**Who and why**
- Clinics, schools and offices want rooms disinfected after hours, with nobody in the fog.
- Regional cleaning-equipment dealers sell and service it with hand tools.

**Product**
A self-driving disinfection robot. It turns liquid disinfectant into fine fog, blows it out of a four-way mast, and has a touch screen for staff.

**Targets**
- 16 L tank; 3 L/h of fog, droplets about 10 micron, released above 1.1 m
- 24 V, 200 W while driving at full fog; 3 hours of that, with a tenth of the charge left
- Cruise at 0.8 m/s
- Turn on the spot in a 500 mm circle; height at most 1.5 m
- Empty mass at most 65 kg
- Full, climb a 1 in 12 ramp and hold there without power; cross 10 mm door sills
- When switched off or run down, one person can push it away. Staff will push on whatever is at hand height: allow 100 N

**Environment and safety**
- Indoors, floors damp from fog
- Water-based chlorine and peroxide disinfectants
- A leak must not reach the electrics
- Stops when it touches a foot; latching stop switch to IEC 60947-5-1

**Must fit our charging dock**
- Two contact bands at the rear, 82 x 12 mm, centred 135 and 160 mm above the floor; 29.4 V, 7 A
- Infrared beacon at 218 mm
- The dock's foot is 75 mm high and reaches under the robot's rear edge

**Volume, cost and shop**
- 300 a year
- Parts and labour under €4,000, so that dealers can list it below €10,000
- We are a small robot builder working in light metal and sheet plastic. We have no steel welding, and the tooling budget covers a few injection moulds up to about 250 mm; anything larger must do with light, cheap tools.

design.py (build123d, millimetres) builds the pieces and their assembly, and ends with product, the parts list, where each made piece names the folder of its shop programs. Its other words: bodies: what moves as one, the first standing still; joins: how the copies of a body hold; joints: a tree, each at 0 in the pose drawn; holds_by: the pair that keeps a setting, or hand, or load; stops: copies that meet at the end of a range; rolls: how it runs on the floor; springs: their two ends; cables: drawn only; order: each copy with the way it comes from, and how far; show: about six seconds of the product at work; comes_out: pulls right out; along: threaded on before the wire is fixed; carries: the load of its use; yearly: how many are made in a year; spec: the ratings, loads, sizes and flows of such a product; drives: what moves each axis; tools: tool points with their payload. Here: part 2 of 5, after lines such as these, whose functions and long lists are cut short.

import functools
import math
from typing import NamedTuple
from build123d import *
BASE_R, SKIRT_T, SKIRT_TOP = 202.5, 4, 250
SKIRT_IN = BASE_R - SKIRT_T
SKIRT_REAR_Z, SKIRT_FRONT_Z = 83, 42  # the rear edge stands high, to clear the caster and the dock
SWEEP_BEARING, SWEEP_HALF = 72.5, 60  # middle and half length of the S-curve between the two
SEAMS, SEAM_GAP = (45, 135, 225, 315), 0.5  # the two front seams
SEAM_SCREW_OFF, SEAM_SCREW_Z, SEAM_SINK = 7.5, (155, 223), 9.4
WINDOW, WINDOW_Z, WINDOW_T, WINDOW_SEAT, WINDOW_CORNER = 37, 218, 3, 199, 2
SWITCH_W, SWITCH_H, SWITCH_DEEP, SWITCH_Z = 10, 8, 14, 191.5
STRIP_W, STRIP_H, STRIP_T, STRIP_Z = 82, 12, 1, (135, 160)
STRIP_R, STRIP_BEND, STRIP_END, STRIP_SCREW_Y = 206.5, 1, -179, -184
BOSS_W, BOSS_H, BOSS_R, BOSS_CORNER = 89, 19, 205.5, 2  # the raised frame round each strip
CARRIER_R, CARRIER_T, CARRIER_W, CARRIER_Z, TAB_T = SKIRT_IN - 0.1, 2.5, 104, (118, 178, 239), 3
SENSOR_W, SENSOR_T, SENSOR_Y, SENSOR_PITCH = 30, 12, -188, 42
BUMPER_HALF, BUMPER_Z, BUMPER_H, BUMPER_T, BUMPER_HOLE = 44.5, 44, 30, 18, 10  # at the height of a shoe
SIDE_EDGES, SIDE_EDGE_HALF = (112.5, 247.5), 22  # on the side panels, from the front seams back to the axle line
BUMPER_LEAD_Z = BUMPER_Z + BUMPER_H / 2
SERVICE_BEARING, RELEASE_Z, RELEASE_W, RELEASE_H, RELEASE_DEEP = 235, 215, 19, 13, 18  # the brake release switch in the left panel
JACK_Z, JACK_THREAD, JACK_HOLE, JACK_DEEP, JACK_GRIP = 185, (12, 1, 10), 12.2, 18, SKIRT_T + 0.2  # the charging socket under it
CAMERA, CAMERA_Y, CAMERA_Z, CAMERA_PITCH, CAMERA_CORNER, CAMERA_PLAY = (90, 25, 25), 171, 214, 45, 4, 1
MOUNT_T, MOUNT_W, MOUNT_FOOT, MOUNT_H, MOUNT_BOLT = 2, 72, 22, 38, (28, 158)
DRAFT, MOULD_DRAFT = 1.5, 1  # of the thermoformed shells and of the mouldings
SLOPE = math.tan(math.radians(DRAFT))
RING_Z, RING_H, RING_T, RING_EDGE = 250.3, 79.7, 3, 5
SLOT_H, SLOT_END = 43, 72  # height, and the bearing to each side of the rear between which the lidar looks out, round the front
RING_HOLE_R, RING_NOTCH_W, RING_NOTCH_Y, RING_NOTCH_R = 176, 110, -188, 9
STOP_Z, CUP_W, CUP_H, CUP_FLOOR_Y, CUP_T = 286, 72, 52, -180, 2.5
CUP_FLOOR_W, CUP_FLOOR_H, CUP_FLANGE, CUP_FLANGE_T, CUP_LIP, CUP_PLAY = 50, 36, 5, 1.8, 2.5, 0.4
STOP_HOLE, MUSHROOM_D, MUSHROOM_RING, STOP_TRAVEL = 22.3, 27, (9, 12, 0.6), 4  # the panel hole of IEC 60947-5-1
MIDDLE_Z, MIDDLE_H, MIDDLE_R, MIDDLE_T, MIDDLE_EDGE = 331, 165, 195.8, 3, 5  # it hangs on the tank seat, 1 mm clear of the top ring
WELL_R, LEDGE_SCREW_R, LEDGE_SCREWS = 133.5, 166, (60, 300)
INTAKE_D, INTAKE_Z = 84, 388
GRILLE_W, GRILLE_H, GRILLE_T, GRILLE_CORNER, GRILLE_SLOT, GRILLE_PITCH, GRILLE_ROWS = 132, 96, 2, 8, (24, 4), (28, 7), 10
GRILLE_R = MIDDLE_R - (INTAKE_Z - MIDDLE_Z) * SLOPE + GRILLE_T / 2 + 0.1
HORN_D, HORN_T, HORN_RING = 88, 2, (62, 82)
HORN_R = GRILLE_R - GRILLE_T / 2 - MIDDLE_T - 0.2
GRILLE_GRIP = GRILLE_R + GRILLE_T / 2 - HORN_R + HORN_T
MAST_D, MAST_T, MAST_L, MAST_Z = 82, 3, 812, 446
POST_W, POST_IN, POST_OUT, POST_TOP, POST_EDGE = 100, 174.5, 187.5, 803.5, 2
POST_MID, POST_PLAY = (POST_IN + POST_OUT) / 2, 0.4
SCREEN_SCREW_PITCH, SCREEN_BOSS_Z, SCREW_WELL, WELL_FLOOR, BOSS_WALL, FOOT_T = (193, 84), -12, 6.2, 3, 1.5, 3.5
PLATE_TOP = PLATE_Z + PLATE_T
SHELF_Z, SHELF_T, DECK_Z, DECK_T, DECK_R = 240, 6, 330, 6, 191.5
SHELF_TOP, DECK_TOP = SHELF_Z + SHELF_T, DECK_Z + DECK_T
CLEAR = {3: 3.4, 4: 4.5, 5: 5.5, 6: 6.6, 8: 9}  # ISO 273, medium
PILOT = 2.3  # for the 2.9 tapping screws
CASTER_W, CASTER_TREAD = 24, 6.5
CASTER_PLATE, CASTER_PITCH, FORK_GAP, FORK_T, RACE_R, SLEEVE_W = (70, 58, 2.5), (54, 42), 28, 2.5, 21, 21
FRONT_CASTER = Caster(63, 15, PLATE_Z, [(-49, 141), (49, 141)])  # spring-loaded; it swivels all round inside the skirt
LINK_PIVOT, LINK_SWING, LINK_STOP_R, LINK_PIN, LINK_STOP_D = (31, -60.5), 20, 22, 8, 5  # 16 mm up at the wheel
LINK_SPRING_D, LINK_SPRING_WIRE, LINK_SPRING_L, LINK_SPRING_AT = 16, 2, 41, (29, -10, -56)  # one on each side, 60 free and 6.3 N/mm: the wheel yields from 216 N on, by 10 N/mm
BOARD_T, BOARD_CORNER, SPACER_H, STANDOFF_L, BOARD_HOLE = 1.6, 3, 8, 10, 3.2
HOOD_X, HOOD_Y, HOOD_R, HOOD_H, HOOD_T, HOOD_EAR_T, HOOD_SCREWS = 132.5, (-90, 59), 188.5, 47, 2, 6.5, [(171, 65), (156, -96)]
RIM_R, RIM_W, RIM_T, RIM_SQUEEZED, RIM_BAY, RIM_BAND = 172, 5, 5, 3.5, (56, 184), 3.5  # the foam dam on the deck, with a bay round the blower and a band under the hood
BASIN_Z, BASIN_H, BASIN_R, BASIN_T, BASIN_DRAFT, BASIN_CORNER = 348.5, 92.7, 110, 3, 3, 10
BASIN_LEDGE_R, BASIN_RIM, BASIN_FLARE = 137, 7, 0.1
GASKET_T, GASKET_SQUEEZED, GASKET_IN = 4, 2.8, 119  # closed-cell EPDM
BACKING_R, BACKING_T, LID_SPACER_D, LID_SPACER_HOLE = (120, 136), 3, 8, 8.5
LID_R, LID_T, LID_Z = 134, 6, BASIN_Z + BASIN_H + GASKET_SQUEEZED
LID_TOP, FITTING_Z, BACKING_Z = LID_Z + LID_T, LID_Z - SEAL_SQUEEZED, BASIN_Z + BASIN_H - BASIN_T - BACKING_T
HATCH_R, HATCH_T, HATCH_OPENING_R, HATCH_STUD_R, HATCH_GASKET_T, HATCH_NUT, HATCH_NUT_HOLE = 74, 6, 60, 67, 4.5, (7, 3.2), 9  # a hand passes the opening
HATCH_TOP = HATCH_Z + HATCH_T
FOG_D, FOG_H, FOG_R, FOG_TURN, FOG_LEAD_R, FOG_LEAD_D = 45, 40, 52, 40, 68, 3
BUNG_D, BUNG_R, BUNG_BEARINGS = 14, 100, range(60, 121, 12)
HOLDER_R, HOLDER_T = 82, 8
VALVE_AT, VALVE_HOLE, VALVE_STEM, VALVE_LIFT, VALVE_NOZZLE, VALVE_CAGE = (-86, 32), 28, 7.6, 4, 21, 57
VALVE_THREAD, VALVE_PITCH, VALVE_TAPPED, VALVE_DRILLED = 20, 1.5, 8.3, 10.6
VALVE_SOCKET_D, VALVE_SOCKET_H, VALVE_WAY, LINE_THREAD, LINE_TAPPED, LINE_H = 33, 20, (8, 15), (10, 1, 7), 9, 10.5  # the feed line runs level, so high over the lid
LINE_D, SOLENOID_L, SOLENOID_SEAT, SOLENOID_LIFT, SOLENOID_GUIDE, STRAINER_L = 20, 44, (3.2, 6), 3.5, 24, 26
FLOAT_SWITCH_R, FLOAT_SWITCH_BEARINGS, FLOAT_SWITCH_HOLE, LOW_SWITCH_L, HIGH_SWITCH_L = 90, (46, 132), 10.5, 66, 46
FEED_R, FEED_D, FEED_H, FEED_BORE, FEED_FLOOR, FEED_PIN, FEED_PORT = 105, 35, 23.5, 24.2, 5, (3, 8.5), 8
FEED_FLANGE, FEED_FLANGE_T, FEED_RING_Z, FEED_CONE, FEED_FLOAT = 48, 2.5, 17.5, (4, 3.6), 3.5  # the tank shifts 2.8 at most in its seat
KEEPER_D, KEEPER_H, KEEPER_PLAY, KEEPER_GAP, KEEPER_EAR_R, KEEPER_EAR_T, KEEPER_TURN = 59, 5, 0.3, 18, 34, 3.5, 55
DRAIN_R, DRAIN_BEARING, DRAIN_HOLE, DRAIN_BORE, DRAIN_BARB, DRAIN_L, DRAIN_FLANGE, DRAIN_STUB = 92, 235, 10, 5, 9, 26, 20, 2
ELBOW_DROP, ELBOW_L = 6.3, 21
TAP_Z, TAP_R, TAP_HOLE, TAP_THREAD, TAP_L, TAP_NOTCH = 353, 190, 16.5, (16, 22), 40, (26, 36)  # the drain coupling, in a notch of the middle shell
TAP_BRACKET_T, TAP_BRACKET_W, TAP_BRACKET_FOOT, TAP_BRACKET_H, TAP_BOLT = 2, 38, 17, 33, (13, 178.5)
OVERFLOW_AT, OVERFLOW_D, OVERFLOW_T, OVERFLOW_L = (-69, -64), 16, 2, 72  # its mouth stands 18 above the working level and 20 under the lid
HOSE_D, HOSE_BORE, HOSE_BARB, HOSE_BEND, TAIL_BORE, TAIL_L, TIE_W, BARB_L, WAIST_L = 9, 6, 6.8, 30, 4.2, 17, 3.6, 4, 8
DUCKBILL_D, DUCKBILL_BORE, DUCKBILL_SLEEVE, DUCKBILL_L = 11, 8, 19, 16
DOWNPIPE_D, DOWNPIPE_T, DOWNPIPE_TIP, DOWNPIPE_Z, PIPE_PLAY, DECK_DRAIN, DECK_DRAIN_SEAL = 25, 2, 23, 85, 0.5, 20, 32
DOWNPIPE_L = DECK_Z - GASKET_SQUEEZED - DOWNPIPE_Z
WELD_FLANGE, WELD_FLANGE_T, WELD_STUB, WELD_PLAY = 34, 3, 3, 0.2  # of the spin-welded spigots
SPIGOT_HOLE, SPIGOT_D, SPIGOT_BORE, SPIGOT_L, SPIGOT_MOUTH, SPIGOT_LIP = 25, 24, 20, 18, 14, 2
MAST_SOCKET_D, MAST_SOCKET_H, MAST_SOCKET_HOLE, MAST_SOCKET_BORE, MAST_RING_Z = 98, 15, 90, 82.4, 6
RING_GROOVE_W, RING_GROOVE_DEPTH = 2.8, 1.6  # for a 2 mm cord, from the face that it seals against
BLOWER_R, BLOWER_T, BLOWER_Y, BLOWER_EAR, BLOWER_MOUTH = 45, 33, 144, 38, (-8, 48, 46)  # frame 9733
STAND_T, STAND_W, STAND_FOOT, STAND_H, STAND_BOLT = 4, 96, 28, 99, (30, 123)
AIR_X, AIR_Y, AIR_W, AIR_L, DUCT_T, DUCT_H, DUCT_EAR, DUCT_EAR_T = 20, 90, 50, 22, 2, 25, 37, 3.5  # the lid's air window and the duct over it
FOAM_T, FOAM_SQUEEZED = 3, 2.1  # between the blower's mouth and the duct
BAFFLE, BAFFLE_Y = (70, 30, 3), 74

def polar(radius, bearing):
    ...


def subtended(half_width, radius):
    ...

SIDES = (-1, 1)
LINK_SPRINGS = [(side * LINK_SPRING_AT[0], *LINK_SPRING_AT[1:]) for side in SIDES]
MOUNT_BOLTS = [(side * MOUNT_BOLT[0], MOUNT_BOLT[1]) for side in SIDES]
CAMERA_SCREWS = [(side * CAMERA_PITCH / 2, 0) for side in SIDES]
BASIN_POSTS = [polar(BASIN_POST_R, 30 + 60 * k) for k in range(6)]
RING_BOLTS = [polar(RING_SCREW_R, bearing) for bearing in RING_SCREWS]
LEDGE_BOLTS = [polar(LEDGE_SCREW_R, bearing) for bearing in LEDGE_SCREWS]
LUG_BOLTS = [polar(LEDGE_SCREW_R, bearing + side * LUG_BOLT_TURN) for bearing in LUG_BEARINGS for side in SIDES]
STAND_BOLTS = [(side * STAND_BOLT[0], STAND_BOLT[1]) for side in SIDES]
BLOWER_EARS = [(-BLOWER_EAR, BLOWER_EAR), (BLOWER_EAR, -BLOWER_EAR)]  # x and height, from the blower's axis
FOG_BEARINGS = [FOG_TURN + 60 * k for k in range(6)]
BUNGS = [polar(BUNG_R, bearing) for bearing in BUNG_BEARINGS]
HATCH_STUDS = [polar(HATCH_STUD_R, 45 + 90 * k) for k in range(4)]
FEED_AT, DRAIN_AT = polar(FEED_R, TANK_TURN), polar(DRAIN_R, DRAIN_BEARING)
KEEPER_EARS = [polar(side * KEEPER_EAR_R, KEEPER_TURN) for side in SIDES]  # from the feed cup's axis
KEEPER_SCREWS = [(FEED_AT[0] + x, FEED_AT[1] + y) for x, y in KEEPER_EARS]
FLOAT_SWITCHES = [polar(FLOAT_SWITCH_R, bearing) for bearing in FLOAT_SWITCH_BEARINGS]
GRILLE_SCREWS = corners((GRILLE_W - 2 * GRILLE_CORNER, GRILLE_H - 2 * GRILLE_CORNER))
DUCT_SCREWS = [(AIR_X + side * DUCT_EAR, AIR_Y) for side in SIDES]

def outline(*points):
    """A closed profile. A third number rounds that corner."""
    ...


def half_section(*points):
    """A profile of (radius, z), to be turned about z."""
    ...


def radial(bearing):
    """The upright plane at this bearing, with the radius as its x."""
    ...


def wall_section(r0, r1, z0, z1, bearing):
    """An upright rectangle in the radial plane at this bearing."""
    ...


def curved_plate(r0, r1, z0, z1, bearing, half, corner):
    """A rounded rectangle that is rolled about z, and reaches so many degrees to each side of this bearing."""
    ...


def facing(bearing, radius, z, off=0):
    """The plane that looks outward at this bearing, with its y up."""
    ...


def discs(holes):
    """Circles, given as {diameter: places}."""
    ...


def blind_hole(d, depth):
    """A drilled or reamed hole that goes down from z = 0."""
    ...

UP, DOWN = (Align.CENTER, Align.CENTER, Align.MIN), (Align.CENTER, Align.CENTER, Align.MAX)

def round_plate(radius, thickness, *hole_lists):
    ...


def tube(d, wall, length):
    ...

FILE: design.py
def make_sprung_fork():
    """The wheel's link turns on its pin, between the ends of two slots; the springs stand under its crossbar, beside the wheel."""
    (y, z), (spring_x, spring_y, spring_z), inner = LINK_PIVOT, LINK_SPRING_AT, FORK_GAP / 2 + FORK_T + 0.2
    bridge, rear = spring_z + LINK_SPRING_L, y - LINK_STOP_R - 6
    with BuildPart() as fork:
        for side in SIDES:
            extrude(Plane.YZ.offset(side * inner) * outline((rear, bridge), (RACE_R + 3, bridge), (y + 8, z + 6, 10), (y + 8, z - 8, 8), (rear, z - 8, 5)), FORK_T, dir=(side, 0, 0))
            extrude(Plane.YZ.offset(side * inner) * discs({LINK_STOP_D: [(y - LINK_STOP_R, z)]}), FORK_T, dir=(-side, 0, 0))
        with BuildSketch(Plane.XY.offset(bridge)):
            Rectangle(2 * (inner + FORK_T), RACE_R + 3, align=(Align.CENTER, Align.MIN))
            with Locations((0, spring_y)):
                SlotCenterToCenter(2 * spring_x, LINK_SPRING_D + 2)
        extrude(amount=FORK_T)
        extrude(Plane.YZ * discs({LINK_PIN: [LINK_PIVOT]}), inner, both=True)
        with Locations(*[(x, spring_y, bridge) for x, _, _ in LINK_SPRINGS]):
            Cylinder(LINK_SPRING_D / 2 - LINK_SPRING_WIRE - 0.5, 4, align=DOWN)
        revolve(half_section((0, -15), (RACE_R + 3, -15), (RACE_R + 3, -8, 2), (0, -8)), Axis.Z)
        Hole(6.1, 16)
    return fork.part


def make_caster_link():
    (y, z), (spring_x, spring_y, spring_z), inner = LINK_PIVOT, LINK_SPRING_AT, FORK_GAP / 2
    axle = (-FRONT_CASTER.trail, FRONT_CASTER.d / 2 - FRONT_CASTER.high)
    with BuildSketch() as cheek:
        add(outline((axle[0] - 10, spring_z, 6), (axle[0] - 10, axle[1] - 10, 8), (y + 7, z - 8, 6), (y + 7, z + 7, 6), (spring_y + LINK_SPRING_D / 2, spring_z)))
        add(discs({8: [axle], LINK_PIN + 0.1: [LINK_PIVOT]}), mode=Mode.SUBTRACT)
        with BuildLine(mode=Mode.PRIVATE) as way:
            CenterArc(LINK_PIVOT, LINK_STOP_R, 180, LINK_SWING)
        SlotArc(way.wire(), LINK_STOP_D + 0.1, mode=Mode.SUBTRACT)
    with BuildPart() as link:
        for side in SIDES:
            extrude(Plane.YZ.offset(side * inner) * cheek.sketch, FORK_T, dir=(side, 0, 0))
        with BuildSketch(Pos(0, spring_y, spring_z)):
            SlotCenterToCenter(2 * spring_x, LINK_SPRING_D)
            Rectangle(FORK_GAP, LINK_SPRING_D, mode=Mode.SUBTRACT)
        extrude(amount=-FORK_T)
        with Locations(*LINK_SPRINGS):
            Cylinder(LINK_SPRING_D / 2 - LINK_SPRING_WIRE - 0.5, 4, align=UP)
        extrude(Plane.YZ * discs({LINK_PIN + 4: [LINK_PIVOT]}), inner, both=True)
        extrude(Plane.YZ * discs({LINK_PIN + 0.1: [LINK_PIVOT]}), inner, both=True, mode=Mode.SUBTRACT)
    return link.part


def make_link_spring():
    return tube(LINK_SPRING_D, LINK_SPRING_WIRE, LINK_SPRING_L)


def make_caster_axle():
    with BuildPart() as axle:
        Cylinder(4, FORK_GAP + 2 * FORK_T)
        Cylinder(6, SLEEVE_W)
        for side in SIDES:
            with BuildSketch(Plane.XY.offset(side * (FORK_GAP / 2 + FORK_T))):
                RegularPolygon(6.5, 6, major_radius=False)
            extrude(amount=side * 4)
    return axle.part


def make_caster_wheel(caster):
    r, w, hub = caster.d / 2 - CASTER_TREAD, CASTER_W / 2, SLEEVE_W / 2 - 0.2
    side = [(6.05, hub), (11, hub), (12, 2.5), (r - 5, 2.5), (r - 4.5, w), (r, w), (r, 4), (r + 2, 4)]
    with BuildPart() as wheel:
        revolve(half_section(*[(x, -z) for x, z in side], *reversed(side)), Axis.Z)
    return wheel.part


def make_thread_guard(caster):
    """A dished disc beside the wheel's hub, clamped between the fork and the axle's sleeve."""
    r, low, high = caster.d / 2 - CASTER_TREAD - 5.2, SLEEVE_W / 2, FORK_GAP / 2
    with BuildPart() as guard:
        revolve(half_section((4, low), (12, low), (r, low - 2), (r, low), (12, low + 2), (9, high), (4, high)), Axis.Z)
    return guard.part


def make_caster_tyre(caster):
    r, w = caster.d / 2, CASTER_W / 2
    with BuildPart() as tyre:
        revolve(half_section((r - CASTER_TREAD, -w), (r, -w, 6), (r, w, 6), (r - CASTER_TREAD, w)), Axis.Z)
        add(make_caster_wheel(caster), mode=Mode.SUBTRACT)
    return tyre.part


# ---------------------------------------------------------------- skirt and top ring: the skirt panels' origin lies on the floor, under the mast, and the ring's at its lower rim
SEAM_TURN = subtended(SEAM_GAP / 2, BASE_R)
SKIRT_OPENINGS = [(WINDOW, WINDOW, WINDOW_Z, WINDOW_CORNER), (SWITCH_W, SWITCH_H, SWITCH_Z, 0.3), *[(BOSS_W + 0.4, BOSS_H + 0.4, z, BOSS_CORNER) for z in STRIP_Z]]
SWEEP_DROP = SKIRT_REAR_Z - SKIRT_FRONT_Z
SWEEP_R = (SWEEP_HALF**2 + (SWEEP_DROP / 2) ** 2) / SWEEP_DROP


def skirt_panel(middle, bottom):
    """A quarter of the skirt, about this bearing."""
    with BuildPart() as panel:
        revolve(wall_section(SKIRT_IN, BASE_R, bottom, SKIRT_TOP, middle - 45 + SEAM_TURN), Axis.Z, 90 - 2 * SEAM_TURN)
        with Locations(*[facing(middle + side * 45, BASE_R + 1, z, -side * SEAM_SCREW_OFF) for side in SIDES for z in SEAM_SCREW_Z]):
            CounterSinkHole(CLEAR[4] / 2, SEAM_SINK / 2 + 1, 2 * SKIRT_T, 90)
    return panel.part


def make_rear_panel():
    with BuildPart() as panel:
        add(skirt_panel(0, SKIRT_REAR_Z))
        for w, h, z, corner in SKIRT_OPENINGS:
            add(curved_plate(SKIRT_IN - 1, BASE_R + 1, z - h / 2, z + h / 2, 0, subtended(w / 2, SKIRT_IN), corner), mode=Mode.SUBTRACT)
    return panel.part


def make_right_panel():
    with BuildPart() as panel:
        add(skirt_panel(90, SKIRT_FRONT_Z))
        with BuildSketch(facing(SWEEP_BEARING, BASE_R + 1, SKIRT_FRONT_Z)):
            with BuildLine():
                RadiusArc((-SWEEP_HALF, SWEEP_DROP), (0, SWEEP_DROP / 2), SWEEP_R)
                RadiusArc((0, SWEEP_DROP / 2), (SWEEP_HALF, 0), -SWEEP_R)
                Polyline((SWEEP_HALF, 0), (SWEEP_HALF, -5), (-2 * SWEEP_HALF, -5), (-2 * SWEEP_HALF, SWEEP_DROP), (-SWEEP_HALF, SWEEP_DROP))
            make_face()
        extrude(amount=-50, mode=Mode.SUBTRACT)
        with Locations(facing(SIDE_EDGES[0], BASE_R, BUMPER_LEAD_Z)):
            Hole(BUMPER_HOLE / 2, 2 * SKIRT_T)
    return panel.part


def make_left_panel():
    half = subtended(RELEASE_W / 2, SKIRT_IN)
    with BuildPart() as panel:
        add(mirror(make_right_panel(), Plane.YZ, mode=Mode.PRIVATE))
        revolve(wall_section(SKIRT_IN - 1, BASE_R + 1, RELEASE_Z - RELEASE_H / 2, RELEASE_Z + RELEASE_H / 2, SERVICE_BEARING - half), Axis.Z, 2 * half, mode=Mode.SUBTRACT)
        with Locations(facing(SERVICE_BEARING, BASE_R, JACK_Z)):
            Hole(JACK_HOLE / 2, 2 * SKIRT_T)
    return panel.part


CAMERA_HALF, CAMERA_OPENING_H = subtended(CAMERA[0] / 2 + CAMERA_PLAY, SKIRT_IN), CAMERA[1] + 2 * CAMERA_PLAY


def make_front_panel():
    with BuildPart() as panel:
        add(skirt_panel(180, SKIRT_FRONT_Z))
        add(curved_plate(SKIRT_IN - 1, BASE_R + 1, CAMERA_Z - CAMERA_OPENING_H / 2, CAMERA_Z + CAMERA_OPENING_H / 2, 180, CAMERA_HALF, CAMERA_CORNER), mode=Mode.SUBTRACT)
        with Locations(facing(180, BASE_R, BUMPER_LEAD_Z)):
            Hole(BUMPER_HOLE / 2, 2 * SKIRT_T)
    return panel.part


def contact_edge(middle, half):
    """A rubber contact strip that reaches so many degrees to each side of this bearing, and stands out furthest of all."""
    out, top = BASE_R + BUMPER_T, BUMPER_Z + BUMPER_H
    with BuildPart() as strip:
        revolve(radial(middle - half) * outline((BASE_R, BUMPER_Z), (out, BUMPER_Z, 12), (out, top, 12), (BASE_R, top)), Axis.Z, 2 * half)
    return strip.part


def make_safety_edge():
    """Stuck round the foot of the front panel, ahead of the casters."""
    return contact_edge(180, BUMPER_HALF)


def make_side_edge():
    """Stuck round the foot of a side panel, ahead of the axle line. It is drawn at the rear, and turned to its place."""
    return contact_edge(0, SIDE_EDGE_HALF)


def make_depth_camera():
    """It looks along +z, 87 by 58 degrees: it sees the floor from 0.4 m on, and the mast's whole height from 2 m."""
    w, h, deep = CAMERA
    with BuildPart() as camera:
        with BuildSketch():
            RectangleRounded(w, h, CAMERA_CORNER)
        extrude(amount=deep)
        extrude(discs({3: CAMERA_SCREWS}), 6, mode=Mode.SUBTRACT)
        with Locations((0, 0, deep)):
            with GridLocations(25, 0, 3, 1):
                Hole(5, 1)
    return camera.part


def angle_bracket(t, wide, foot, high):
    """Its face is y = 0, and its foot lies on z = 0."""
    with BuildPart() as bracket:
        extrude(Plane.YZ * outline((-foot, 0), (0, 0, 2 * t), (0, high), (-t, high), (-t, t, t), (-foot, t)), wide / 2, both=True)
    return bracket.part


def make_camera_mount():
    """Hangs under the shelf."""
    with BuildPart() as mount:
        add(angle_bracket(MOUNT_T, MOUNT_W, MOUNT_FOOT, MOUNT_H))
        extrude(Pos(0, -CAMERA_Y) * discs({CLEAR[4]: MOUNT_BOLTS}), MOUNT_T, mode=Mode.SUBTRACT)
        extrude(Plane.XZ * Pos(0, SHELF_Z - CAMERA_Z) * discs({CLEAR[3]: CAMERA_SCREWS}), MOUNT_T, mode=Mode.SUBTRACT)
    return mount.part


def ring_of(r0, r1, z0, z1):
    with BuildPart() as ring:
        revolve(wall_section(r0, r1, z0, z1, 0), Axis.Z)
    return ring.part


def frame_hollow(z, wall):
    """The room behind the frame of the strip at this height."""
    with BuildPart() as hollow:
        with BuildSketch(facing(0, CARRIER_R - 12, z)):
            Rectangle(BOSS_W - 2 * wall + 0.4, BOSS_H - 2 * wall + 0.4)
        extrude(amount=25, taper=MOULD_DRAFT)
        Cylinder(BOSS_R - wall, CARRIER_Z[2], align=UP, mode=Mode.INTERSECT)
    return hollow.part


def leg_slots(z):
    with BuildPart() as slots:
        with BuildSketch(facing(0, CARRIER_R - CARRIER_T, z)):
            with GridLocations(STRIP_W - 1.7, 0, 2, 1):
                Rectangle(2.3, STRIP_H + 0.4)
        extrude(amount=10)
        Cylinder(BOSS_R - CARRIER_T - 0.1, CARRIER_Z[2], align=UP, mode=Mode.SUBTRACT)
    return slots.part


def sensor_window():
    with BuildPart() as window:
        with BuildSketch(facing(0, WINDOW_SEAT, WINDOW_Z)):
            Rectangle(WINDOW - 6, WINDOW - 6)
        extrude(amount=-8, taper=-MOULD_DRAFT)
    return window.part


def carrier_moulding():
    inside, (low, waist, high), leg = CARRIER_R - CARRIER_T, CARRIER_Z, STRIP_W / 2 - STRIP_T
    with BuildPart() as carrier:
        with BuildSketch(facing(0, inside - 20, 0)):
            with Locations((0, (low + waist) / 2)):
                RectangleRounded(CARRIER_W, waist - low, 4)
            with Locations((0, (low + high) / 2)):
                RectangleRounded(SENSOR_PITCH + 10, high - low, 4)
        extrude(amount=30)
        add(ring_of(inside, CARRIER_R, low, high), mode=Mode.INTERSECT)
        with BuildPart():
            for z in STRIP_Z:
                with BuildSketch(facing(0, inside - 6, z)):
                    RectangleRounded(BOSS_W + 0.3, BOSS_H + 0.3, BOSS_CORNER + 0.2)
                extrude(amount=20, taper=MOULD_DRAFT)
            with BuildSketch(facing(0, WINDOW_SEAT, WINDOW_Z)):
                RectangleRounded(WINDOW - 1, WINDOW - 1, WINDOW_CORNER)
            extrude(amount=-4)
            add(ring_of(inside + 1, BOSS_R, low, high), mode=Mode.INTERSECT)
        for z in STRIP_Z:
            add(frame_hollow(z, CARRIER_T), mode=Mode.SUBTRACT)
            with BuildPart():  # the strips' legs are bolted to these
                with BuildSketch(facing(0, -STRIP_END, z)):
                    with GridLocations(2 * leg - TAB_T, 0, 2, 1):
                        Rectangle(TAB_T - 0.5, BOSS_H - 4)
                extrude(amount=23, taper=-0.6)
                Cylinder(BOSS_R - CARRIER_T + 0.1, high, align=UP, mode=Mode.INTERSECT)
            add(leg_slots(z), mode=Mode.SUBTRACT)
        with BuildSketch(facing(0, -SENSOR_Y, WINDOW_Z)):
            with GridLocations(SENSOR_PITCH, 0, 2, 1):
                Circle(3)
        extrude(amount=8, taper=-MOULD_DRAFT)
        with Locations(*[facing(0, -SENSOR_Y, WINDOW_Z, side * SENSOR_PITCH / 2) for side in SIDES]):
            Cylinder(PILOT / 2, 8.1, align=UP, mode=Mode.SUBTRACT)
        add(sensor_window(), mode=Mode.SUBTRACT)
        with BuildSketch(facing(0, inside - 1, SWITCH_Z)):
            Rectangle(SWITCH_W + 5, SWITCH_H + 4)
        extrude(amount=2 * CARRIER_T, mode=Mode.SUBTRACT)
    return carrier.part


def make_contact_carrier():
    """Bonded behind the rear panel. Its two frames stand through the panel and hold the charging strips; its top holds the window and the docking sensor."""
    with BuildPart() as carrier:
        add(carrier_moulding())
        with Locations(*[Plane(origin=(side * (STRIP_W / 2 - STRIP_T), STRIP_SCREW_Y, z), z_dir=(side, 0, 0)) for side in SIDES for z in STRIP_Z]):
            Hole(BOARD_HOLE / 2, TAB_T + 1)
    return carrier.part


def make_charging_strip():
    """Bowed to the skirt, with a leg at each end; its lead is soldered to the left one. It lies about the mast's axis, at z = 0."""
    with BuildPart() as strip:
        with BuildSketch() as section:
            for inset, mode in ((0, Mode.ADD), (STRIP_T, Mode.SUBTRACT)):
                with BuildSketch(mode=mode) as edge:
                    Circle(STRIP_R - inset)
                    with Locations((0, STRIP_END + inset)):
                        Rectangle(STRIP_W - 2 * inset, 60, align=(Align.CENTER, Align.MAX), mode=Mode.INTERSECT)
                    fillet([v for v in edge.vertices() if v.Y < STRIP_END - 1 and abs(v.X) > 1], STRIP_BEND + STRIP_T - inset)
        extrude(section.sketch, STRIP_H / 2, both=True)
        with Locations(Plane(origin=(0, STRIP_SCREW_Y, 0), z_dir=(1, 0, 0))):
            Hole(BOARD_HOLE / 2)
    return strip.part


def make_dark_window():
    with BuildPart() as pane:
        with BuildSketch():
            RectangleRounded(WINDOW - 0.3, WINDOW - 0.3, WINDOW_CORNER)
        extrude(amount=WINDOW_T)
    return pane.part


def make_dock_sensor():
    with BuildPart() as sensor:
        Box(SENSOR_W, SENSOR_W, SENSOR_T, align=DOWN)
        with BuildSketch():
            SlotCenterToCenter(SENSOR_PITCH, 9)
            add(discs({BOARD_HOLE: [(side * SENSOR_PITCH / 2, 0) for side in SIDES]}), mode=Mode.SUBTRACT)
        extrude(amount=-2)
        Cylinder(7, 8, align=UP)
    return sensor.part


def rocker_switch(wide, high, deep):
    """z = 0 is the panel's face; a barb on each side catches behind the panel."""
    tip = wide / 2 - 1.5
    with BuildPart() as switch:
        Box(wide + 1.5, high + 1.5, 1, align=UP)
        Box(wide - 0.2, high - 0.2, deep, align=DOWN)
        extrude(half_section((-tip, 1), (tip, 1), (tip, 2.8), (0, 1.6), (-tip, 1.5)), high / 2 - 1.5, both=True)
        extrude(Plane.YZ * outline((-high / 2 - 0.4, -SKIRT_T - 0.1), (-high / 2 + 0.1, -8), (high / 2 - 0.1, -8), (high / 2 + 0.4, -SKIRT_T - 0.1)), 2, both=True)
    return switch.part


def make_main_switch():
    return rocker_switch(SWITCH_W, SWITCH_H, SWITCH_DEEP)


def make_release_switch():
    """Frees the wheels for pushing: it lifts both brakes straight from the battery, or from its own cells once that is dead, and keeps the drives dead meanwhile."""
    return rocker_switch(RELEASE_W, RELEASE_H, RELEASE_DEEP)


def make_charging_socket():
    """Takes a cable charger's 5.5 x 2.5 barrel plug, wherever the robot has run flat. z = 0 is the panel's face."""
    r, long = JACK_THREAD[0] / 2, JACK_THREAD[2]
    with BuildPart() as socket:
        revolve(half_section((0, -JACK_DEEP), (r - 1, -JACK_DEEP), (r - 1, -long), (r, -long), (r, 0), (r + 1.5, 0), (r + 1.5, 2, 1), (2.9, 2), (2.9, -8), (1.25, -8), (1.25, 0.5), (0, 0.5)), Axis.Z)
    return socket.part


def drawn_shell(radius, height, edge, inset, below=0):
    """Half the section of a thermoformed drum that stands on its rim, or with an inset, of the room inside it."""
    return half_section((0, -below), (radius - inset + below * SLOPE, -below), (radius - inset - (height - inset) * SLOPE, height - inset, edge - inset), (0, height - inset))


def make_top_ring():
    with BuildPart() as ring:
        revolve(drawn_shell(BASE_R, RING_H, RING_EDGE, 0), Axis.Z)
        revolve(drawn_shell(BASE_R, RING_H, RING_EDGE, RING_T, 1), Axis.Z, mode=Mode.SUBTRACT)
        extrude(Pos(0, 0, RING_H - 2 * RING_T) * ring_opening(), 3 * RING_T, mode=Mode.SUBTRACT)
        extrude(Pos(0, 0, RING_H - 2 * RING_T) * discs({CLEAR[4]: RING_BOLTS}), 3 * RING_T, mode=Mode.SUBTRACT)
        revolve(wall_section(BASE_R - 10, BASE_R + 1, -1, SLOT_H, SLOT_END), Axis.Z, 360 - 2 * SLOT_END, mode=Mode.SUBTRACT)
        with BuildSketch(facing(0, BASE_R + 1, STOP_Z - RING_Z)):
            SlotOverall(CUP_W + CUP_PLAY, CUP_H + CUP_PLAY)
        extrude(amount=-15, mode=Mode.SUBTRACT)
    return ring.part


def ring_opening():
    """The opening in the ring's flange; its notch clears the screen post's screws and lead."""
    with BuildSketch() as opening:
        Circle(RING_HOLE_R)
        with Locations((0, RING_NOTCH_Y)):
            RectangleRounded(RING_NOTCH_W, 60, RING_NOTCH_R, align=(Align.CENTER, Align.MIN))
    return opening.sketch


def cup_recess(grown):
    """The recess round the stop button, or what lies so far behind its faces."""
    z, depth = STOP_Z - RING_Z, BASE_R + CUP_FLOOR_Y
    mouth, floor = Vector(CUP_W, CUP_H - 4), Vector(CUP_FLOOR_W, CUP_FLOOR_H)
    floor -= (mouth - floor) * grown / depth
    with BuildPart() as recess:
        for size, radius in ((mouth, BASE_R), (floor, -CUP_FLOOR_Y - grown)):
            with BuildSketch(facing(0, radius, z)):
                SlotOverall(size.X + 2 * grown, size.Y + 2 * grown)
        loft()
        fillet(recess.edges().group_by(Axis.Y)[-1], 3 + grown)
    return recess.part


def make_stop_cup():
    """Bonded into the top ring from behind, flush with its face. It has the ring's origin."""
    z, flange_r = STOP_Z - RING_Z, BASE_R - RING_T - 0.1
    with BuildPart() as cup:
        with BuildSketch(facing(0, BASE_R - 20, z)):
            SlotOverall(CUP_W + 2 * CUP_FLANGE, CUP_H + 2 * CUP_FLANGE)
        extrude(amount=20)
        revolve(drawn_shell(flange_r, RING_H, RING_EDGE, 0), Axis.Z, mode=Mode.INTERSECT)
        with BuildSketch(facing(0, BASE_R - 12, z)):
            SlotOverall(CUP_W + 0.3, CUP_H + 0.3)
        extrude(amount=15, taper=MOULD_DRAFT)
        revolve(drawn_shell(flange_r - CUP_FLANGE_T, RING_H, RING_EDGE, 0), Axis.Z, mode=Mode.SUBTRACT)
        with BuildPart():
            add(cup_recess(CUP_T))
            revolve(drawn_shell(flange_r - 1, RING_H, RING_EDGE, 0), Axis.Z, mode=Mode.INTERSECT)
        revolve(drawn_shell(BASE_R, RING_H, RING_EDGE, 0), Axis.Z, mode=Mode.INTERSECT)
        add(cup_recess(0), mode=Mode.SUBTRACT)
        rim = min(cup.faces().filter_by(GeomType.CONE), key=lambda face: face.bounding_box().min.Y)
        fillet(rim.inner_wires()[0].edges(), CUP_LIP)
        behind = max(cup.faces().filter_by(GeomType.CONE), key=lambda face: (round(face.bounding_box().size.X), face.bounding_box().min.Y))
        fillet(behind.inner_wires()[0].edges(), CUP_T / 3)  # the root of its wall
        with Locations(facing(0, -CUP_FLOOR_Y, z)):
            Hole(STOP_HOLE / 2)
    return cup.part


def make_stop_body():
    """z = 0 is the panel's face."""
    with BuildPart() as body:
        revolve(half_section((0, -36), (9.5, -36), (9.5, -16), (11, -16), (11, 0), (13, 0), (13, 3), (11.5, 5), (7.1, 5), (7.1, -8), (0, -8)), Axis.Z)
    return body.part


def make_stop_mushroom():
    r, face, (inner, outer, deep) = MUSHROOM_D / 2, 18.5, MUSHROOM_RING
    with BuildPart() as head:
        revolve(half_section((0, -3), (7, -3), (7, 5 + STOP_TRAVEL), (r, 5 + STOP_TRAVEL), (r, 16, 3), (7, face, 10), (0, face)), Axis.Z)
        revolve(wall_section(inner / 2, outer / 2, face - deep, face + 1, 0), Axis.Z, mode=Mode.SUBTRACT)
    return head.part


# ---------------------------------------------------------------- middle tier
def post_outline(grown=0):
    """The screen post's section: it follows the curve of the upper tier."""
    with BuildSketch() as section:
        Circle(POST_OUT + grown)
        Circle(POST_IN - grown, mode=Mode.SUBTRACT)
        with Locations((0, -POST_MID)):
            Rectangle(POST_W + 2 * grown, 60, mode=Mode.INTERSECT)
        fillet(section.vertices().filter_by(lambda v: abs(v.X) > 1), max(POST_EDGE + grown, 1))
    return section.sketch


def post_gate():
    """The post's slot in the ledge, which opens into the well."""
    with BuildSketch() as gate:
        Circle(POST_OUT + POST_PLAY)
        Rectangle(POST_W + 2 * POST_PLAY, 2 * POST_OUT, align=(Align.CENTER, Align.MAX), mode=Mode.INTERSECT)
        fillet(gate.vertices().filter_by(lambda v: abs(v.X) > 1 and v.Y < -WELL_R), POST_EDGE + POST_PLAY)
    return gate.sketch


def on_grille(along, z):
    """The plane on the grille's outside, so far round from its middle."""
    return facing(math.degrees(along / GRILLE_R), GRILLE_R + GRILLE_T / 2, z)


GRILLE = Pos(0, GRILLE_R, INTAKE_Z) * Rot(DRAFT, 0, 180) * Pos(0, GRILLE_R, 0)
GRILLE_SEATS = [GRILLE * on_grille(*p).location for p in GRILLE_SCREWS]


def make_middle_shell():
    """Lifted clear of the tank seat and drawn back, it passes over the screen."""
    with BuildPart() as shell:
        revolve(drawn_shell(MIDDLE_R, MIDDLE_H, MIDDLE_EDGE, 0), Axis.Z)
        revolve(drawn_shell(MIDDLE_R, MIDDLE_H, MIDDLE_EDGE, MIDDLE_T, 1), Axis.Z, mode=Mode.SUBTRACT)
        for opening in (discs({2 * WELL_R: [(0, 0)], CLEAR[4]: LEDGE_BOLTS + LUG_BOLTS}), post_gate()):
            extrude(Pos(0, 0, MIDDLE_H - 3 * MIDDLE_T) * opening, 4 * MIDDLE_T, mode=Mode.SUBTRACT)
        with Locations(facing(180, MIDDLE_R, INTAKE_Z - MIDDLE_Z)):
            Hole(INTAKE_D / 2, 20)
        with Locations(*[Pos(0, 0, -MIDDLE_Z) * seat for seat in GRILLE_SEATS]):
            Hole(BOARD_HOLE / 2, 10)
        with BuildSketch(facing(DRAIN_BEARING, MIDDLE_R + 1, 0)):
            Rectangle(TAP_NOTCH[0], 2 * TAP_NOTCH[1])
        extrude(amount=-10, mode=Mode.SUBTRACT)
    return shell.part

def grille_blank(radius, thickness):
    with BuildPart() as blank:
        add(curved_plate(radius - thickness, radius, -GRILLE_H / 2, GRILLE_H / 2, 0, math.degrees(GRILLE_W / 2 / GRILLE_R), GRILLE_CORNER))
        with Locations(*[on_grille(*p) for p in GRILLE_SCREWS]):
            Hole(BOARD_HOLE / 2, GRILLE_GRIP + 1)
    return blank.part


def make_air_grille():
    """Screwed over the middle shell's intake, in front of the blower. It is rolled about z, and faces -y."""
    with BuildPart() as grille:
        add(grille_blank(GRILLE_R + GRILLE_T / 2, GRILLE_T))
        for column in (-1, 0, 1):
            with BuildSketch(on_grille(column * GRILLE_PITCH[0], 0)):
                with GridLocations(0, GRILLE_PITCH[1], 1, GRILLE_ROWS):
                    SlotOverall(*GRILLE_SLOT)
            extrude(amount=-2 * GRILLE_T, mode=Mode.SUBTRACT)
    return grille.part


def make_intake_horn():
    """Held inside the middle shell by the grille's screws. It seals on the blower's face, so the room's fog stays out of the middle tier. It has the grille's origin."""
    face = BLOWER_Y + BLOWER_T + FOAM_SQUEEZED
    axis, long = GRILLE.inverse() * facing(180, face, INTAKE_Z).location, MIDDLE_R - face
    with BuildPart() as horn:
        revolve(axis * half_section((0, 0), (HORN_D / 2 - 1.5, 0), (HORN_D / 2, 1.5), (HORN_D / 2, long), (0, long)), Axis.Z.located(axis))
        Cylinder(HORN_R - HORN_T / 2, GRILLE_H, mode=Mode.INTERSECT)
        add(grille_blank(HORN_R, HORN_T))
        revolve(axis * half_section((0, -1), (HORN_RING[0] / 2, -1), (HORN_RING[0] / 2, 2), (INTAKE_D / 2, long), (0, long)), Axis.Z.located(axis), mode=Mode.SUBTRACT)
    return horn.part


def make_intake_gasket():
    return tube(HORN_RING[1], (HORN_RING[1] - HORN_RING[0]) / 2, FOAM_T)


def basin_section(inset, above=0):
    """Half the section of the basin's outside, or with an inset, of its inside."""
    lean, ledge = math.tan(math.radians(BASIN_DRAFT)), BASIN_H - BASIN_T + inset
    wall, rim, top = BASIN_R + BASIN_T - inset, BASIN_LEDGE_R + (BASIN_T - inset) * (1 - BASIN_FLARE), BASIN_H + BASIN_RIM + above
    return half_section((0, inset), (wall + inset * lean, inset, BASIN_CORNER - inset), (wall + ledge * lean, ledge, 4 if inset else 2), (rim, ledge, BASIN_T + 2 - inset), (rim + (top - ledge) * BASIN_FLARE, top), (0, top))


def make_basin():
    with BuildPart() as basin:
        revolve(basin_section(0), Axis.Z)
        revolve(basin_section(BASIN_T, 1), Axis.Z, mode=Mode.SUBTRACT)
        extrude(discs({CLEAR[4]: BASIN_POSTS, DRAIN_HOLE: [DRAIN_AT, OVERFLOW_AT]}), BASIN_H + 1, mode=Mode.SUBTRACT)
    return basin.part


def make_backing_ring():
    """Bears the basin's ledge all round, against the gasket."""
    return round_plate(BACKING_R[1], BACKING_T, {2 * BACKING_R[0]: [(0, 0)], CLEAR[4]: BASIN_POSTS})


def make_lid_spacer():
    """Lies between the ledge's face and the lid, so it sets the gasket's squeeze however thin the ledge is formed."""
    return tube(LID_SPACER_D, (LID_SPACER_D - CLEAR[4]) / 2, GASKET_SQUEEZED)


def make_basin_gasket():
    return round_plate(LID_R, GASKET_T, {2 * GASKET_IN: [(0, 0)]}, {LID_SPACER_HOLE: BASIN_POSTS})


def make_basin_lid():
    holes = {2 * HATCH_OPENING_R: [(0, 0)], CLEAR[4]: BASIN_POSTS + HATCH_STUDS, BUNG_D: BUNGS, VALVE_HOLE: [VALVE_AT], FLOAT_SWITCH_HOLE: FLOAT_SWITCHES, PILOT: DUCT_SCREWS + KEEPER_SCREWS}
    with BuildPart() as lid:
        add(round_plate(LID_R, LID_T, holes))
        with BuildSketch():
            with Locations((AIR_X, AIR_Y)):
                RectangleRounded(AIR_W, AIR_L, 3)
        extrude(amount=LID_T, mode=Mode.SUBTRACT)
    return lid.part


def make_hatch():
    """Lifts out through the tank's well after four knurled nuts: the discs are descaled, and fog units and floats are changed, through the opening under it."""
    return round_plate(HATCH_R, HATCH_T, {MAST_SOCKET_HOLE: [(0, 0)], CLEAR[4]: HATCH_STUDS})


def make_hatch_gasket():
    """The nuts that hold the studs lie in its holes, and set its squeeze."""
    return round_plate(HATCH_R, HATCH_GASKET_T, {2 * HATCH_OPENING_R: [(0, 0)], HATCH_NUT_HOLE: HATCH_STUDS})


def make_baffle():
    """Turns the air down over the liquid, and keeps splashes out of the duct."""
    with BuildPart() as baffle:
        Box(*BAFFLE, align=UP)
        fillet(baffle.edges().filter_by(Axis.Z).group_by(Axis.Y)[0], 6)
    return baffle.part


def make_fog_holder():
    return round_plate(HOLDER_R, HOLDER_T, {FOG_D + 0.4: [polar(FOG_R, bearing) for bearing in FOG_BEARINGS]})


def make_fog_unit():
    """A potted ultrasonic unit with its 20 mm disc in a well; the lead leaves its top."""
    with BuildPart() as unit:
        revolve(half_section((0, 0), (FOG_D / 2, 0, 1), (FOG_D / 2, FOG_H, 2), (11.5, FOG_H), (10, FOG_H - 6), (0, FOG_H - 6)), Axis.Z)
        with Locations((0, FOG_R - FOG_LEAD_R, FOG_H)):
            Cylinder(3.5, 6, align=UP)
    return unit.part


def make_bung():
    """Slit, so that it goes round a lead with its plug on. Its barb catches under the lid."""
    r, bore = BUNG_D / 2 + 0.3, FOG_LEAD_D / 2
    with BuildPart() as bung:
        revolve(half_section((bore, -LID_T - 2.5), (r - 1, -LID_T - 2.5), (r + 0.7, -LID_T), (r, -LID_T), (r, 0), (r + 2, 0), (r + 2, 2), (bore, 2)), Axis.Z)
    return bung.part


def make_float_switch(length):
    """z = 0 is the face of its flange. The feed valve keeps 16 to 20 mm over the discs; the long switch stops the fog at 10, and the short one cuts the solenoid valve's current at 30."""
    with BuildPart() as switch:
        revolve(half_section((0, -length), (7, -length), (7, 2 - length), (4, 2 - length), (4, 4 - length), (12, 4 - length, 3), (12, 24 - length, 3), (4, 24 - length),
                             (4, -4), (9, -4), (9, 0), (5, 0), (5, 13), (0, 13)), Axis.Z)
    return switch.part


def make_valve_body():
    """Screwed into its socket from under the lid. The float in its cage rises against the nozzle."""
    nozzle = [(2, -VALVE_NOZZLE), (3.5, -VALVE_NOZZLE), (6, 4 - VALVE_NOZZLE), (6, -3)]
    with BuildPart() as body:
        revolve(half_section(*nozzle, (16, -3), (16, 2 - VALVE_CAGE), (5, 2 - VALVE_CAGE), (5, -VALVE_CAGE), (18, -VALVE_CAGE), (18, 0), (VALVE_THREAD / 2, 0), (VALVE_THREAD / 2, VALVE_STEM), (7, VALVE_STEM), (2, 2)), Axis.Z)
        with Locations((0, 0, -9)):
            for turn in (0, 90):
                Box(40, 14, VALVE_CAGE - 14, rotation=(0, 0, turn), align=DOWN, mode=Mode.SUBTRACT)
        revolve(half_section(*nozzle, (2, -3)), Axis.Z)
    return body.part


def make_valve_float():
    foot, pad = 2 - VALVE_CAGE, -VALVE_NOZZLE - VALVE_LIFT
    with BuildPart() as body:
        revolve(half_section((0, foot), (15.7, foot, 3), (15.7, pad - 2, 3), (5, pad - 2), (5, pad), (0, pad)), Axis.Z)
    return body.part


def make_valve_socket():
    """z = 0 is the top of the lid. The solenoid valve is screwed into its side, and the float valve into its foot."""
    stub, r, tapped, drilled = (VALVE_HOLE - WELD_PLAY) / 2, VALVE_THREAD / 2, VALVE_TAPPED - LID_T, VALVE_DRILLED - LID_T
    (way, top), (port, pitch, _) = VALVE_WAY, LINE_THREAD
    with BuildPart() as socket:
        revolve(half_section((r, -LID_T), (stub, -LID_T), (stub, 0), (VALVE_SOCKET_D / 2, 0), (VALVE_SOCKET_D / 2, VALVE_SOCKET_H), (0, VALVE_SOCKET_H), (0, top), (way / 2, top), (way / 2, drilled),
                             (r - VALVE_PITCH / 2, drilled), (r - VALVE_PITCH / 2, tapped), (r, tapped)), Axis.Z)
        with Locations(facing(0, VALVE_SOCKET_D / 2, LINE_H)):
            add(blind_hole(port - pitch, VALVE_SOCKET_D / 2), mode=Mode.SUBTRACT)
            Hole(port / 2, LINE_TAPPED)
    return socket.part


def make_solenoid_valve():
    """The second shut-off, in line with the float valve. A spring shuts it whenever its coil has no current. z = 0 bears on the socket; the liquid comes from +z."""
    (bore, seat), (port, _, long), r = SOLENOID_SEAT, LINE_THREAD, LINE_D / 2
    with BuildPart() as valve:
        revolve(half_section((bore / 2, -long), (port / 2, -long), (port / 2, 0), (r, 0, 1), (r, SOLENOID_L, 1), (port / 2, SOLENOID_L), (port / 2, SOLENOID_L - LINE_TAPPED), (r - 3, SOLENOID_L - LINE_TAPPED),
                             (r - 3, seat), (bore / 2, seat)), Axis.Z)
        with Locations((0, 0, SOLENOID_GUIDE)):
            Box(LINE_D - 4, 5, 4, align=UP)
            Cylinder(1.55, 4, align=UP, mode=Mode.SUBTRACT)
    return valve.part


def make_solenoid_plunger():
    seat, back = SOLENOID_SEAT[1], SOLENOID_GUIDE - SOLENOID_LIFT
    with BuildPart() as plunger:
        revolve(half_section((0, seat), (3, seat), (3, back), (1.5, back), (1.5, SOLENOID_GUIDE + 4), (0, SOLENOID_GUIDE + 4)), Axis.Z)
    return plunger.part


def make_strainer():
    """Its mesh keeps grains off the seats of both valves. z = 0 bears on the solenoid valve."""
    (port, _, long), r = LINE_THREAD, LINE_D / 2
    with BuildPart() as strainer:
        revolve(half_section((TAIL_BORE / 2, -long), (port / 2, -long), (port / 2, 0), (r, 0, 1), (r, STRAINER_L, 3), (HOSE_BARB / 2, STRAINER_L), *hose_barb(STRAINER_L + TAIL_L),
                             (TAIL_BORE / 2, STRAINER_L - 3), (r - 2, STRAINER_L - 3), (r - 2, 3), (TAIL_BORE / 2, 3)), Axis.Z)
    return strainer.part


def make_feed_cup():
    """z = 0 is the top of the lid, on which it slides: its cone centres it on the tank's spigot, so its O-ring bears no offset. Its pin opens the tank's valve once the spigot is in the ring."""
    bore, pin, tip, (flare, cone) = FEED_BORE / 2, FEED_PIN[0] / 2, FEED_FLOOR + FEED_PIN[1], FEED_CONE
    root, low, high = SPIGOT_D / 2 + RING_GROOVE_DEPTH, FEED_RING_Z - RING_GROOVE_W / 2, FEED_RING_Z + RING_GROOVE_W / 2
    with BuildPart() as cup:
        revolve(half_section((0, 0), (FEED_FLANGE / 2, 0), (FEED_FLANGE / 2, FEED_FLANGE_T), (FEED_D / 2, FEED_FLANGE_T), (FEED_D / 2, FEED_H), (bore + flare, FEED_H), (bore, FEED_H - cone),
                             (bore, high), (root, high), (root, low), (bore, low), (bore, FEED_FLOOR), (pin, FEED_FLOOR), (pin, tip), (0, tip)), Axis.Z)
        with Locations(facing(270, FEED_D / 2, LINE_H)):
            Hole(FEED_PORT / 2, FEED_D / 2 - bore + 2)
    return cup.part


def make_cup_keeper():
    """Keeps the feed cup down when the tank is lifted, and lets it slide to any side. Its gap passes the hose."""
    with BuildPart() as keeper:
        with BuildSketch():
            Circle(KEEPER_D / 2)
            SlotCenterToCenter(2 * KEEPER_EAR_R, 11, rotation=KEEPER_TURN - 90)
            Circle(FEED_D / 2 + FEED_FLOAT, mode=Mode.SUBTRACT)
            Rectangle(KEEPER_D, KEEPER_GAP, align=(Align.MAX, Align.CENTER), mode=Mode.SUBTRACT)
        extrude(amount=KEEPER_H)
        with Locations(*[(x, y, KEEPER_H) for x, y in KEEPER_EARS]):
            CounterBoreHole(BOARD_HOLE / 2, SCREW_WELL / 2, KEEPER_H - KEEPER_EAR_T)
        Cylinder(FEED_FLANGE / 2 + FEED_FLOAT, FEED_FLANGE_T + KEEPER_PLAY, align=UP, mode=Mode.SUBTRACT)
    return keeper.part


def make_hose_tail():
    """Welded into the feed cup's side. z = 0 is the cup's outside."""
    stub = (FEED_PORT - WELD_PLAY) / 2
    with BuildPart() as tail:
        revolve(half_section((TAIL_BORE / 2, -WELD_STUB), (stub, -WELD_STUB), (stub, 0), (stub + 1, 0), (stub + 1, 2), (HOSE_BARB / 2, 2), *hose_barb(TAIL_L + 2)), Axis.Z)
    return tail.part


def hose(*turns):
    """Runs through these points, which lie in one plane."""
    with BuildPart() as piece:
        with BuildLine() as way:
            FilletPolyline(*turns, radius=HOSE_BEND)
        with BuildSketch(Plane(origin=turns[0], z_dir=Vector(turns[1]) - Vector(turns[0]))):
            Circle(HOSE_D / 2)
            Circle(HOSE_BORE / 2, mode=Mode.SUBTRACT)
        sweep(path=way.wire())
    return piece.part


def make_feed_hose():
    """From the strainer to the feed cup, which it leaves free to slide. Its corner is the origin."""
    strainer, cup = VALVE_AT[1] - VALVE_SOCKET_D / 2 - SOLENOID_L - STRAINER_L - 1, FEED_AT[0] - FEED_D / 2 - 3
    return hose((0, strainer - FEED_AT[1], 0), (0, 0, 0), (cup - VALVE_AT[0], 0, 0))


def make_mast_socket():
    """z = 0 is the top of the hatch."""
    r, bore, floor, foot = (MAST_SOCKET_HOLE - WELD_PLAY) / 2, MAST_SOCKET_BORE / 2, MAST_Z - HATCH_TOP, LID_Z - HATCH_TOP
    root, low, high = MAST_D / 2 + RING_GROOVE_DEPTH, MAST_RING_Z - RING_GROOVE_W / 2, MAST_RING_Z + RING_GROOVE_W / 2
    with BuildPart() as socket:
        revolve(half_section((MAST_D / 2 - MAST_T, foot), (r, foot), (r, 0), (MAST_SOCKET_D / 2, 0), (MAST_SOCKET_D / 2, MAST_SOCKET_H), (bore + 1, MAST_SOCKET_H), (bore, MAST_SOCKET_H - 1),
                             (bore, high), (root, high), (root, low), (bore, low), (bore, floor), (MAST_D / 2 - MAST_T, floor)), Axis.Z)
    return socket.part


def hose_barb(end, barb=HOSE_BARB, waist=HOSE_BORE, bore=TAIL_BORE):
    """The corners of a hose tail's end: the waist on which the hose is tied, the barb and its lead-in."""
    r, back = barb / 2, end - BARB_L
    return (r, back - WAIST_L), (waist / 2, back - WAIST_L), (waist / 2, back), (r, back), (r, end - 1), (waist / 2 - 0.5, end), (bore / 2, end)


def make_overflow_pipe():
    """Stands round the spigot in the basin's floor. It runs only if the float valve and the solenoid valve fail at once, and takes more than both pass wide open."""
    return tube(OVERFLOW_D, OVERFLOW_T, OVERFLOW_L)


def make_downpipe():
    """Stands on its shoulder in the bottom plate, and leads the deck's drain and the overflow past the electrics to the floor."""
    with BuildPart() as pipe:
        add(tube(DOWNPIPE_D, DOWNPIPE_T, DOWNPIPE_L))
        revolve(wall_section(DOWNPIPE_TIP / 2, DOWNPIPE_D, 0, PLATE_TOP - DOWNPIPE_Z, 0), Axis.Z, mode=Mode.SUBTRACT)
    return pipe.part


def make_downpipe_seal():
    """Stuck under the deck, round its drain; it comes down on the downpipe's end."""
    return tube(DECK_DRAIN_SEAL, (DECK_DRAIN_SEAL - DECK_DRAIN) / 2, GASKET_T)


def make_duckbill():
    """Keeps the blower's air in the basin, and opens under 50 mm of liquid. It hangs free in the downpipe's mouth. z = 0 is the spigot's end."""
    r, bore = DUCKBILL_D / 2, DUCKBILL_BORE / 2
    with BuildPart() as valve:
        revolve(half_section((0, -8), (0, -DUCKBILL_L), (r, -DUCKBILL_L), (r, DUCKBILL_SLEEVE), (bore, DUCKBILL_SLEEVE), (bore, -3)), Axis.Z)
        for side in SIDES:
            extrude(half_section((side * 0.8, -DUCKBILL_L), (side * r, -DUCKBILL_L), (side * r, -4)), DUCKBILL_D, both=True, mode=Mode.SUBTRACT)
    return valve.part


def make_drain_elbow():
    """Welded under the basin's floor, which is z = 0; its tail points to -y."""
    stub, tail = (DRAIN_HOLE - WELD_PLAY) / 2, facing(0, 0, -ELBOW_DROP).location
    with BuildPart() as elbow:
        revolve(half_section((0, -ELBOW_DROP - 4), (stub, -ELBOW_DROP - 4, 2), (stub, -1.5), (stub + 3, -1.5), (stub + 3, 0), (stub, 0), (stub, DRAIN_STUB), (0, DRAIN_STUB)), Axis.Z)
        revolve(tail * half_section((TAIL_BORE / 2, 0), (HOSE_BARB / 2, 0), *hose_barb(ELBOW_L)), Axis.Z.located(tail))
        with Locations((0, 0, DRAIN_STUB)):
            Hole(DRAIN_BORE / 2, DRAIN_STUB + ELBOW_DROP + DRAIN_BORE / 2)
        with Locations(tail):
            Cylinder(TAIL_BORE / 2, ELBOW_L, align=UP, mode=Mode.SUBTRACT)
    return elbow.part


def make_drain_hose():
    """Runs out along -y over the deck, and rises to the coupling. It has the elbow's origin."""
    low, high, end = -ELBOW_DROP, TAP_Z - BASIN_Z, TAP_R - TAP_L - DRAIN_R
    return hose((0, TAIL_L - 2 - ELBOW_L, low), (0, -ELBOW_L - 8, low), (0, 8 - end, high), (0, 2 - TAIL_L - end, high))


def make_drain_bracket():
    with BuildPart() as bracket:
        add(angle_bracket(TAP_BRACKET_T, TAP_BRACKET_W, TAP_BRACKET_FOOT, TAP_BRACKET_H))
        extrude(discs({CLEAR[4]: [(side * TAP_BOLT[0], TAP_BOLT[1] - TAP_R) for side in SIDES]}), TAP_BRACKET_T, mode=Mode.SUBTRACT)
        extrude(Plane.XZ * discs({TAP_HOLE: [(0, TAP_Z - DECK_TOP)]}), TAP_BRACKET_T, mode=Mode.SUBTRACT)
    return bracket.part


def make_hose_tie(d):
    r = d / 2 - 0.3
    with BuildPart() as tie:
        with BuildSketch():
            Circle(r + 1)
            Rectangle(r + 4, 4, align=(Align.MIN, Align.CENTER))
            Circle(r, mode=Mode.SUBTRACT)
        extrude(amount=TIE_W / 2, both=True)
    return tie.part


def make_drain_spigot():
    """z = 0 is the outside of the basin's floor; the duckbill valve goes on at +z."""
    r, stub = DRAIN_BARB / 2, (DRAIN_HOLE - WELD_PLAY) / 2
    with BuildPart() as spigot:
        revolve(half_section((DRAIN_BORE / 2, -DRAIN_STUB), (stub, -DRAIN_STUB), (stub, 0), (DRAIN_FLANGE / 2, 0), (DRAIN_FLANGE / 2, WELD_FLANGE_T), (r, WELD_FLANGE_T),
                             *hose_barb(DRAIN_L, DRAIN_BARB, DUCKBILL_BORE, DRAIN_BORE)), Axis.Z)
    return spigot.part


def make_drain_coupling():
    """Its tail points to +z. It stays shut until the plug of a hose to a bucket is pushed in, and then drains the basin, and the tank while the solenoid valve has current."""
    r, long = TAP_THREAD[0] / 2, TAP_THREAD[1]
    with BuildPart() as coupling:
        revolve(half_section((0, -5), (4, -5), (4, -12), (9, -12, 1), (9, -3), (11, -3), (11, 0), (r, 0), (r, long), (HOSE_BARB / 2, long), *hose_barb(TAP_L), (TAIL_BORE / 2, -2), (0, -2)), Axis.Z)
        with Locations((0, 9, -8)):
            Box(8, 6, 3)
    return coupling.part


def make_blower():
    """It lies on z = 0, draws in at +z and blows toward +y."""
    x0, x1, mouth = BLOWER_MOUTH
    with BuildPart() as blower:
        for inset, mode in ((0, Mode.ADD), (2, Mode.SUBTRACT)):
            with BuildSketch(Plane.XY.offset(inset)):
                with Locations((1.5, -1.5)):
                    Circle(BLOWER_R + 1.5 - inset)
                with Locations((x0 + inset, -1.5)):
                    Rectangle(x1 - x0 - 2 * inset, mouth + 1.5 + inset, align=(Align.MIN, Align.MIN))
            extrude(amount=BLOWER_T - 2 * inset, mode=mode)
        with Locations((0, 0, BLOWER_T)):
            Hole(30, 3)
        with BuildSketch():
            for x, y in BLOWER_EARS:
                with Locations((x * 0.93, y * 0.93)):
                    SlotOverall(19, 11, rotation=-45)
            add(discs({CLEAR[4]: BLOWER_EARS}), mode=Mode.SUBTRACT)
        extrude(amount=2)
        with Locations((0, 0, 2)):
            Cylinder(38, 2, align=UP)
            Cylinder(18, 20, align=UP)
            with PolarLocations(34, 24):
                Box(7, 1, BLOWER_T - 7, rotation=(0, 0, 30), align=UP)
    return mirror(blower.part, Plane.YZ)


def make_blower_stand():
    t = STAND_T
    with BuildPart() as stand:
        add(angle_bracket(t, STAND_W, STAND_FOOT, STAND_H))
        extrude(Pos(0, -BLOWER_Y) * discs({CLEAR[5]: STAND_BOLTS}), t, mode=Mode.SUBTRACT)
        extrude(Plane.XZ * Pos(0, INTAKE_Z - DECK_TOP) * discs({4: BLOWER_EARS}), t, mode=Mode.SUBTRACT)
    return stand.part


def make_air_duct():
    """Leads the air from the blower's mouth over the basin's rim and down through the lid. z = 0 is the top of the lid."""
    x0, x1, mouth = BLOWER_MOUTH
    near, far, rear, low = BLOWER_Y, BLOWER_Y + BLOWER_T, AIR_Y - AIR_L / 2, INTAKE_Z + mouth + FOAM_SQUEEZED - LID_TOP
    with BuildPart() as duct:
        extrude(Plane.YZ.offset(AIR_X) * outline((rear - DUCT_T, 0), (near, 0), (near, low), (far, low), (far, DUCT_H, 22), (rear - DUCT_T, DUCT_H, 14)), (x1 - x0) / 2, both=True)
        with BuildSketch():
            with Locations((AIR_X, AIR_Y)):
                SlotCenterToCenter(2 * DUCT_EAR, 12)
            add(discs({BOARD_HOLE: DUCT_SCREWS}), mode=Mode.SUBTRACT)
        extrude(amount=DUCT_EAR_T)
        extrude(Plane.YZ.offset(AIR_X) * outline((rear, -1), (rear + AIR_L, -1), (rear + AIR_L, DUCT_T), (near + DUCT_T, DUCT_T), (near + DUCT_T, low - 1), (far - DUCT_T, low - 1),
                                                 (far - DUCT_T, DUCT_H - DUCT_T, 22 - DUCT_T), (rear, DUCT_H - DUCT_T, 14 - DUCT_T)), (x1 - x0) / 2 - DUCT_T, both=True, mode=Mode.SUBTRACT)
    return duct.part


def make_blower_gasket():
    x0, x1, _ = BLOWER_MOUTH
    with BuildPart() as gasket:
        with BuildSketch():
            Rectangle(x1 - x0, BLOWER_T)
            Rectangle(x1 - x0 - 6, BLOWER_T - 6, mode=Mode.SUBTRACT)
        extrude(amount=FOAM_T)
    return gasket.part


def hood_outline(inset):
    with BuildSketch() as plan:
        Circle(HOOD_R - inset)
        with Locations((HOOD_X + inset, HOOD_Y[0] + inset)):
            Rectangle(HOOD_R, HOOD_Y[1] - HOOD_Y[0] - 2 * inset, align=(Align.MIN, Align.MIN), mode=Mode.INTERSECT)
        fillet(plan.vertices().filter_by(lambda v: abs(v.Y) > 1), max(3 - inset, 1))
    return plan.sketch


def make_deck_rim():
    """Self-adhesive closed-cell foam. It makes the deck a tray that drains into the downpipe, and its band keeps the hood's inside dry."""
    wide, front = RIM_BAY
    with BuildPart() as rim:
        with BuildSketch():
            for inset, mode in ((0, Mode.ADD), (RIM_W, Mode.SUBTRACT)):
                with BuildSketch(mode=mode):
                    Circle(RIM_R - inset)
                    RectangleRounded(wide - 2 * inset, front - inset, 8 - inset, align=(Align.CENTER, Align.MIN))
            add(hood_outline(0))
            add(hood_outline(RIM_BAND), mode=Mode.SUBTRACT)
        extrude(amount=RIM_T)
    return rim.part
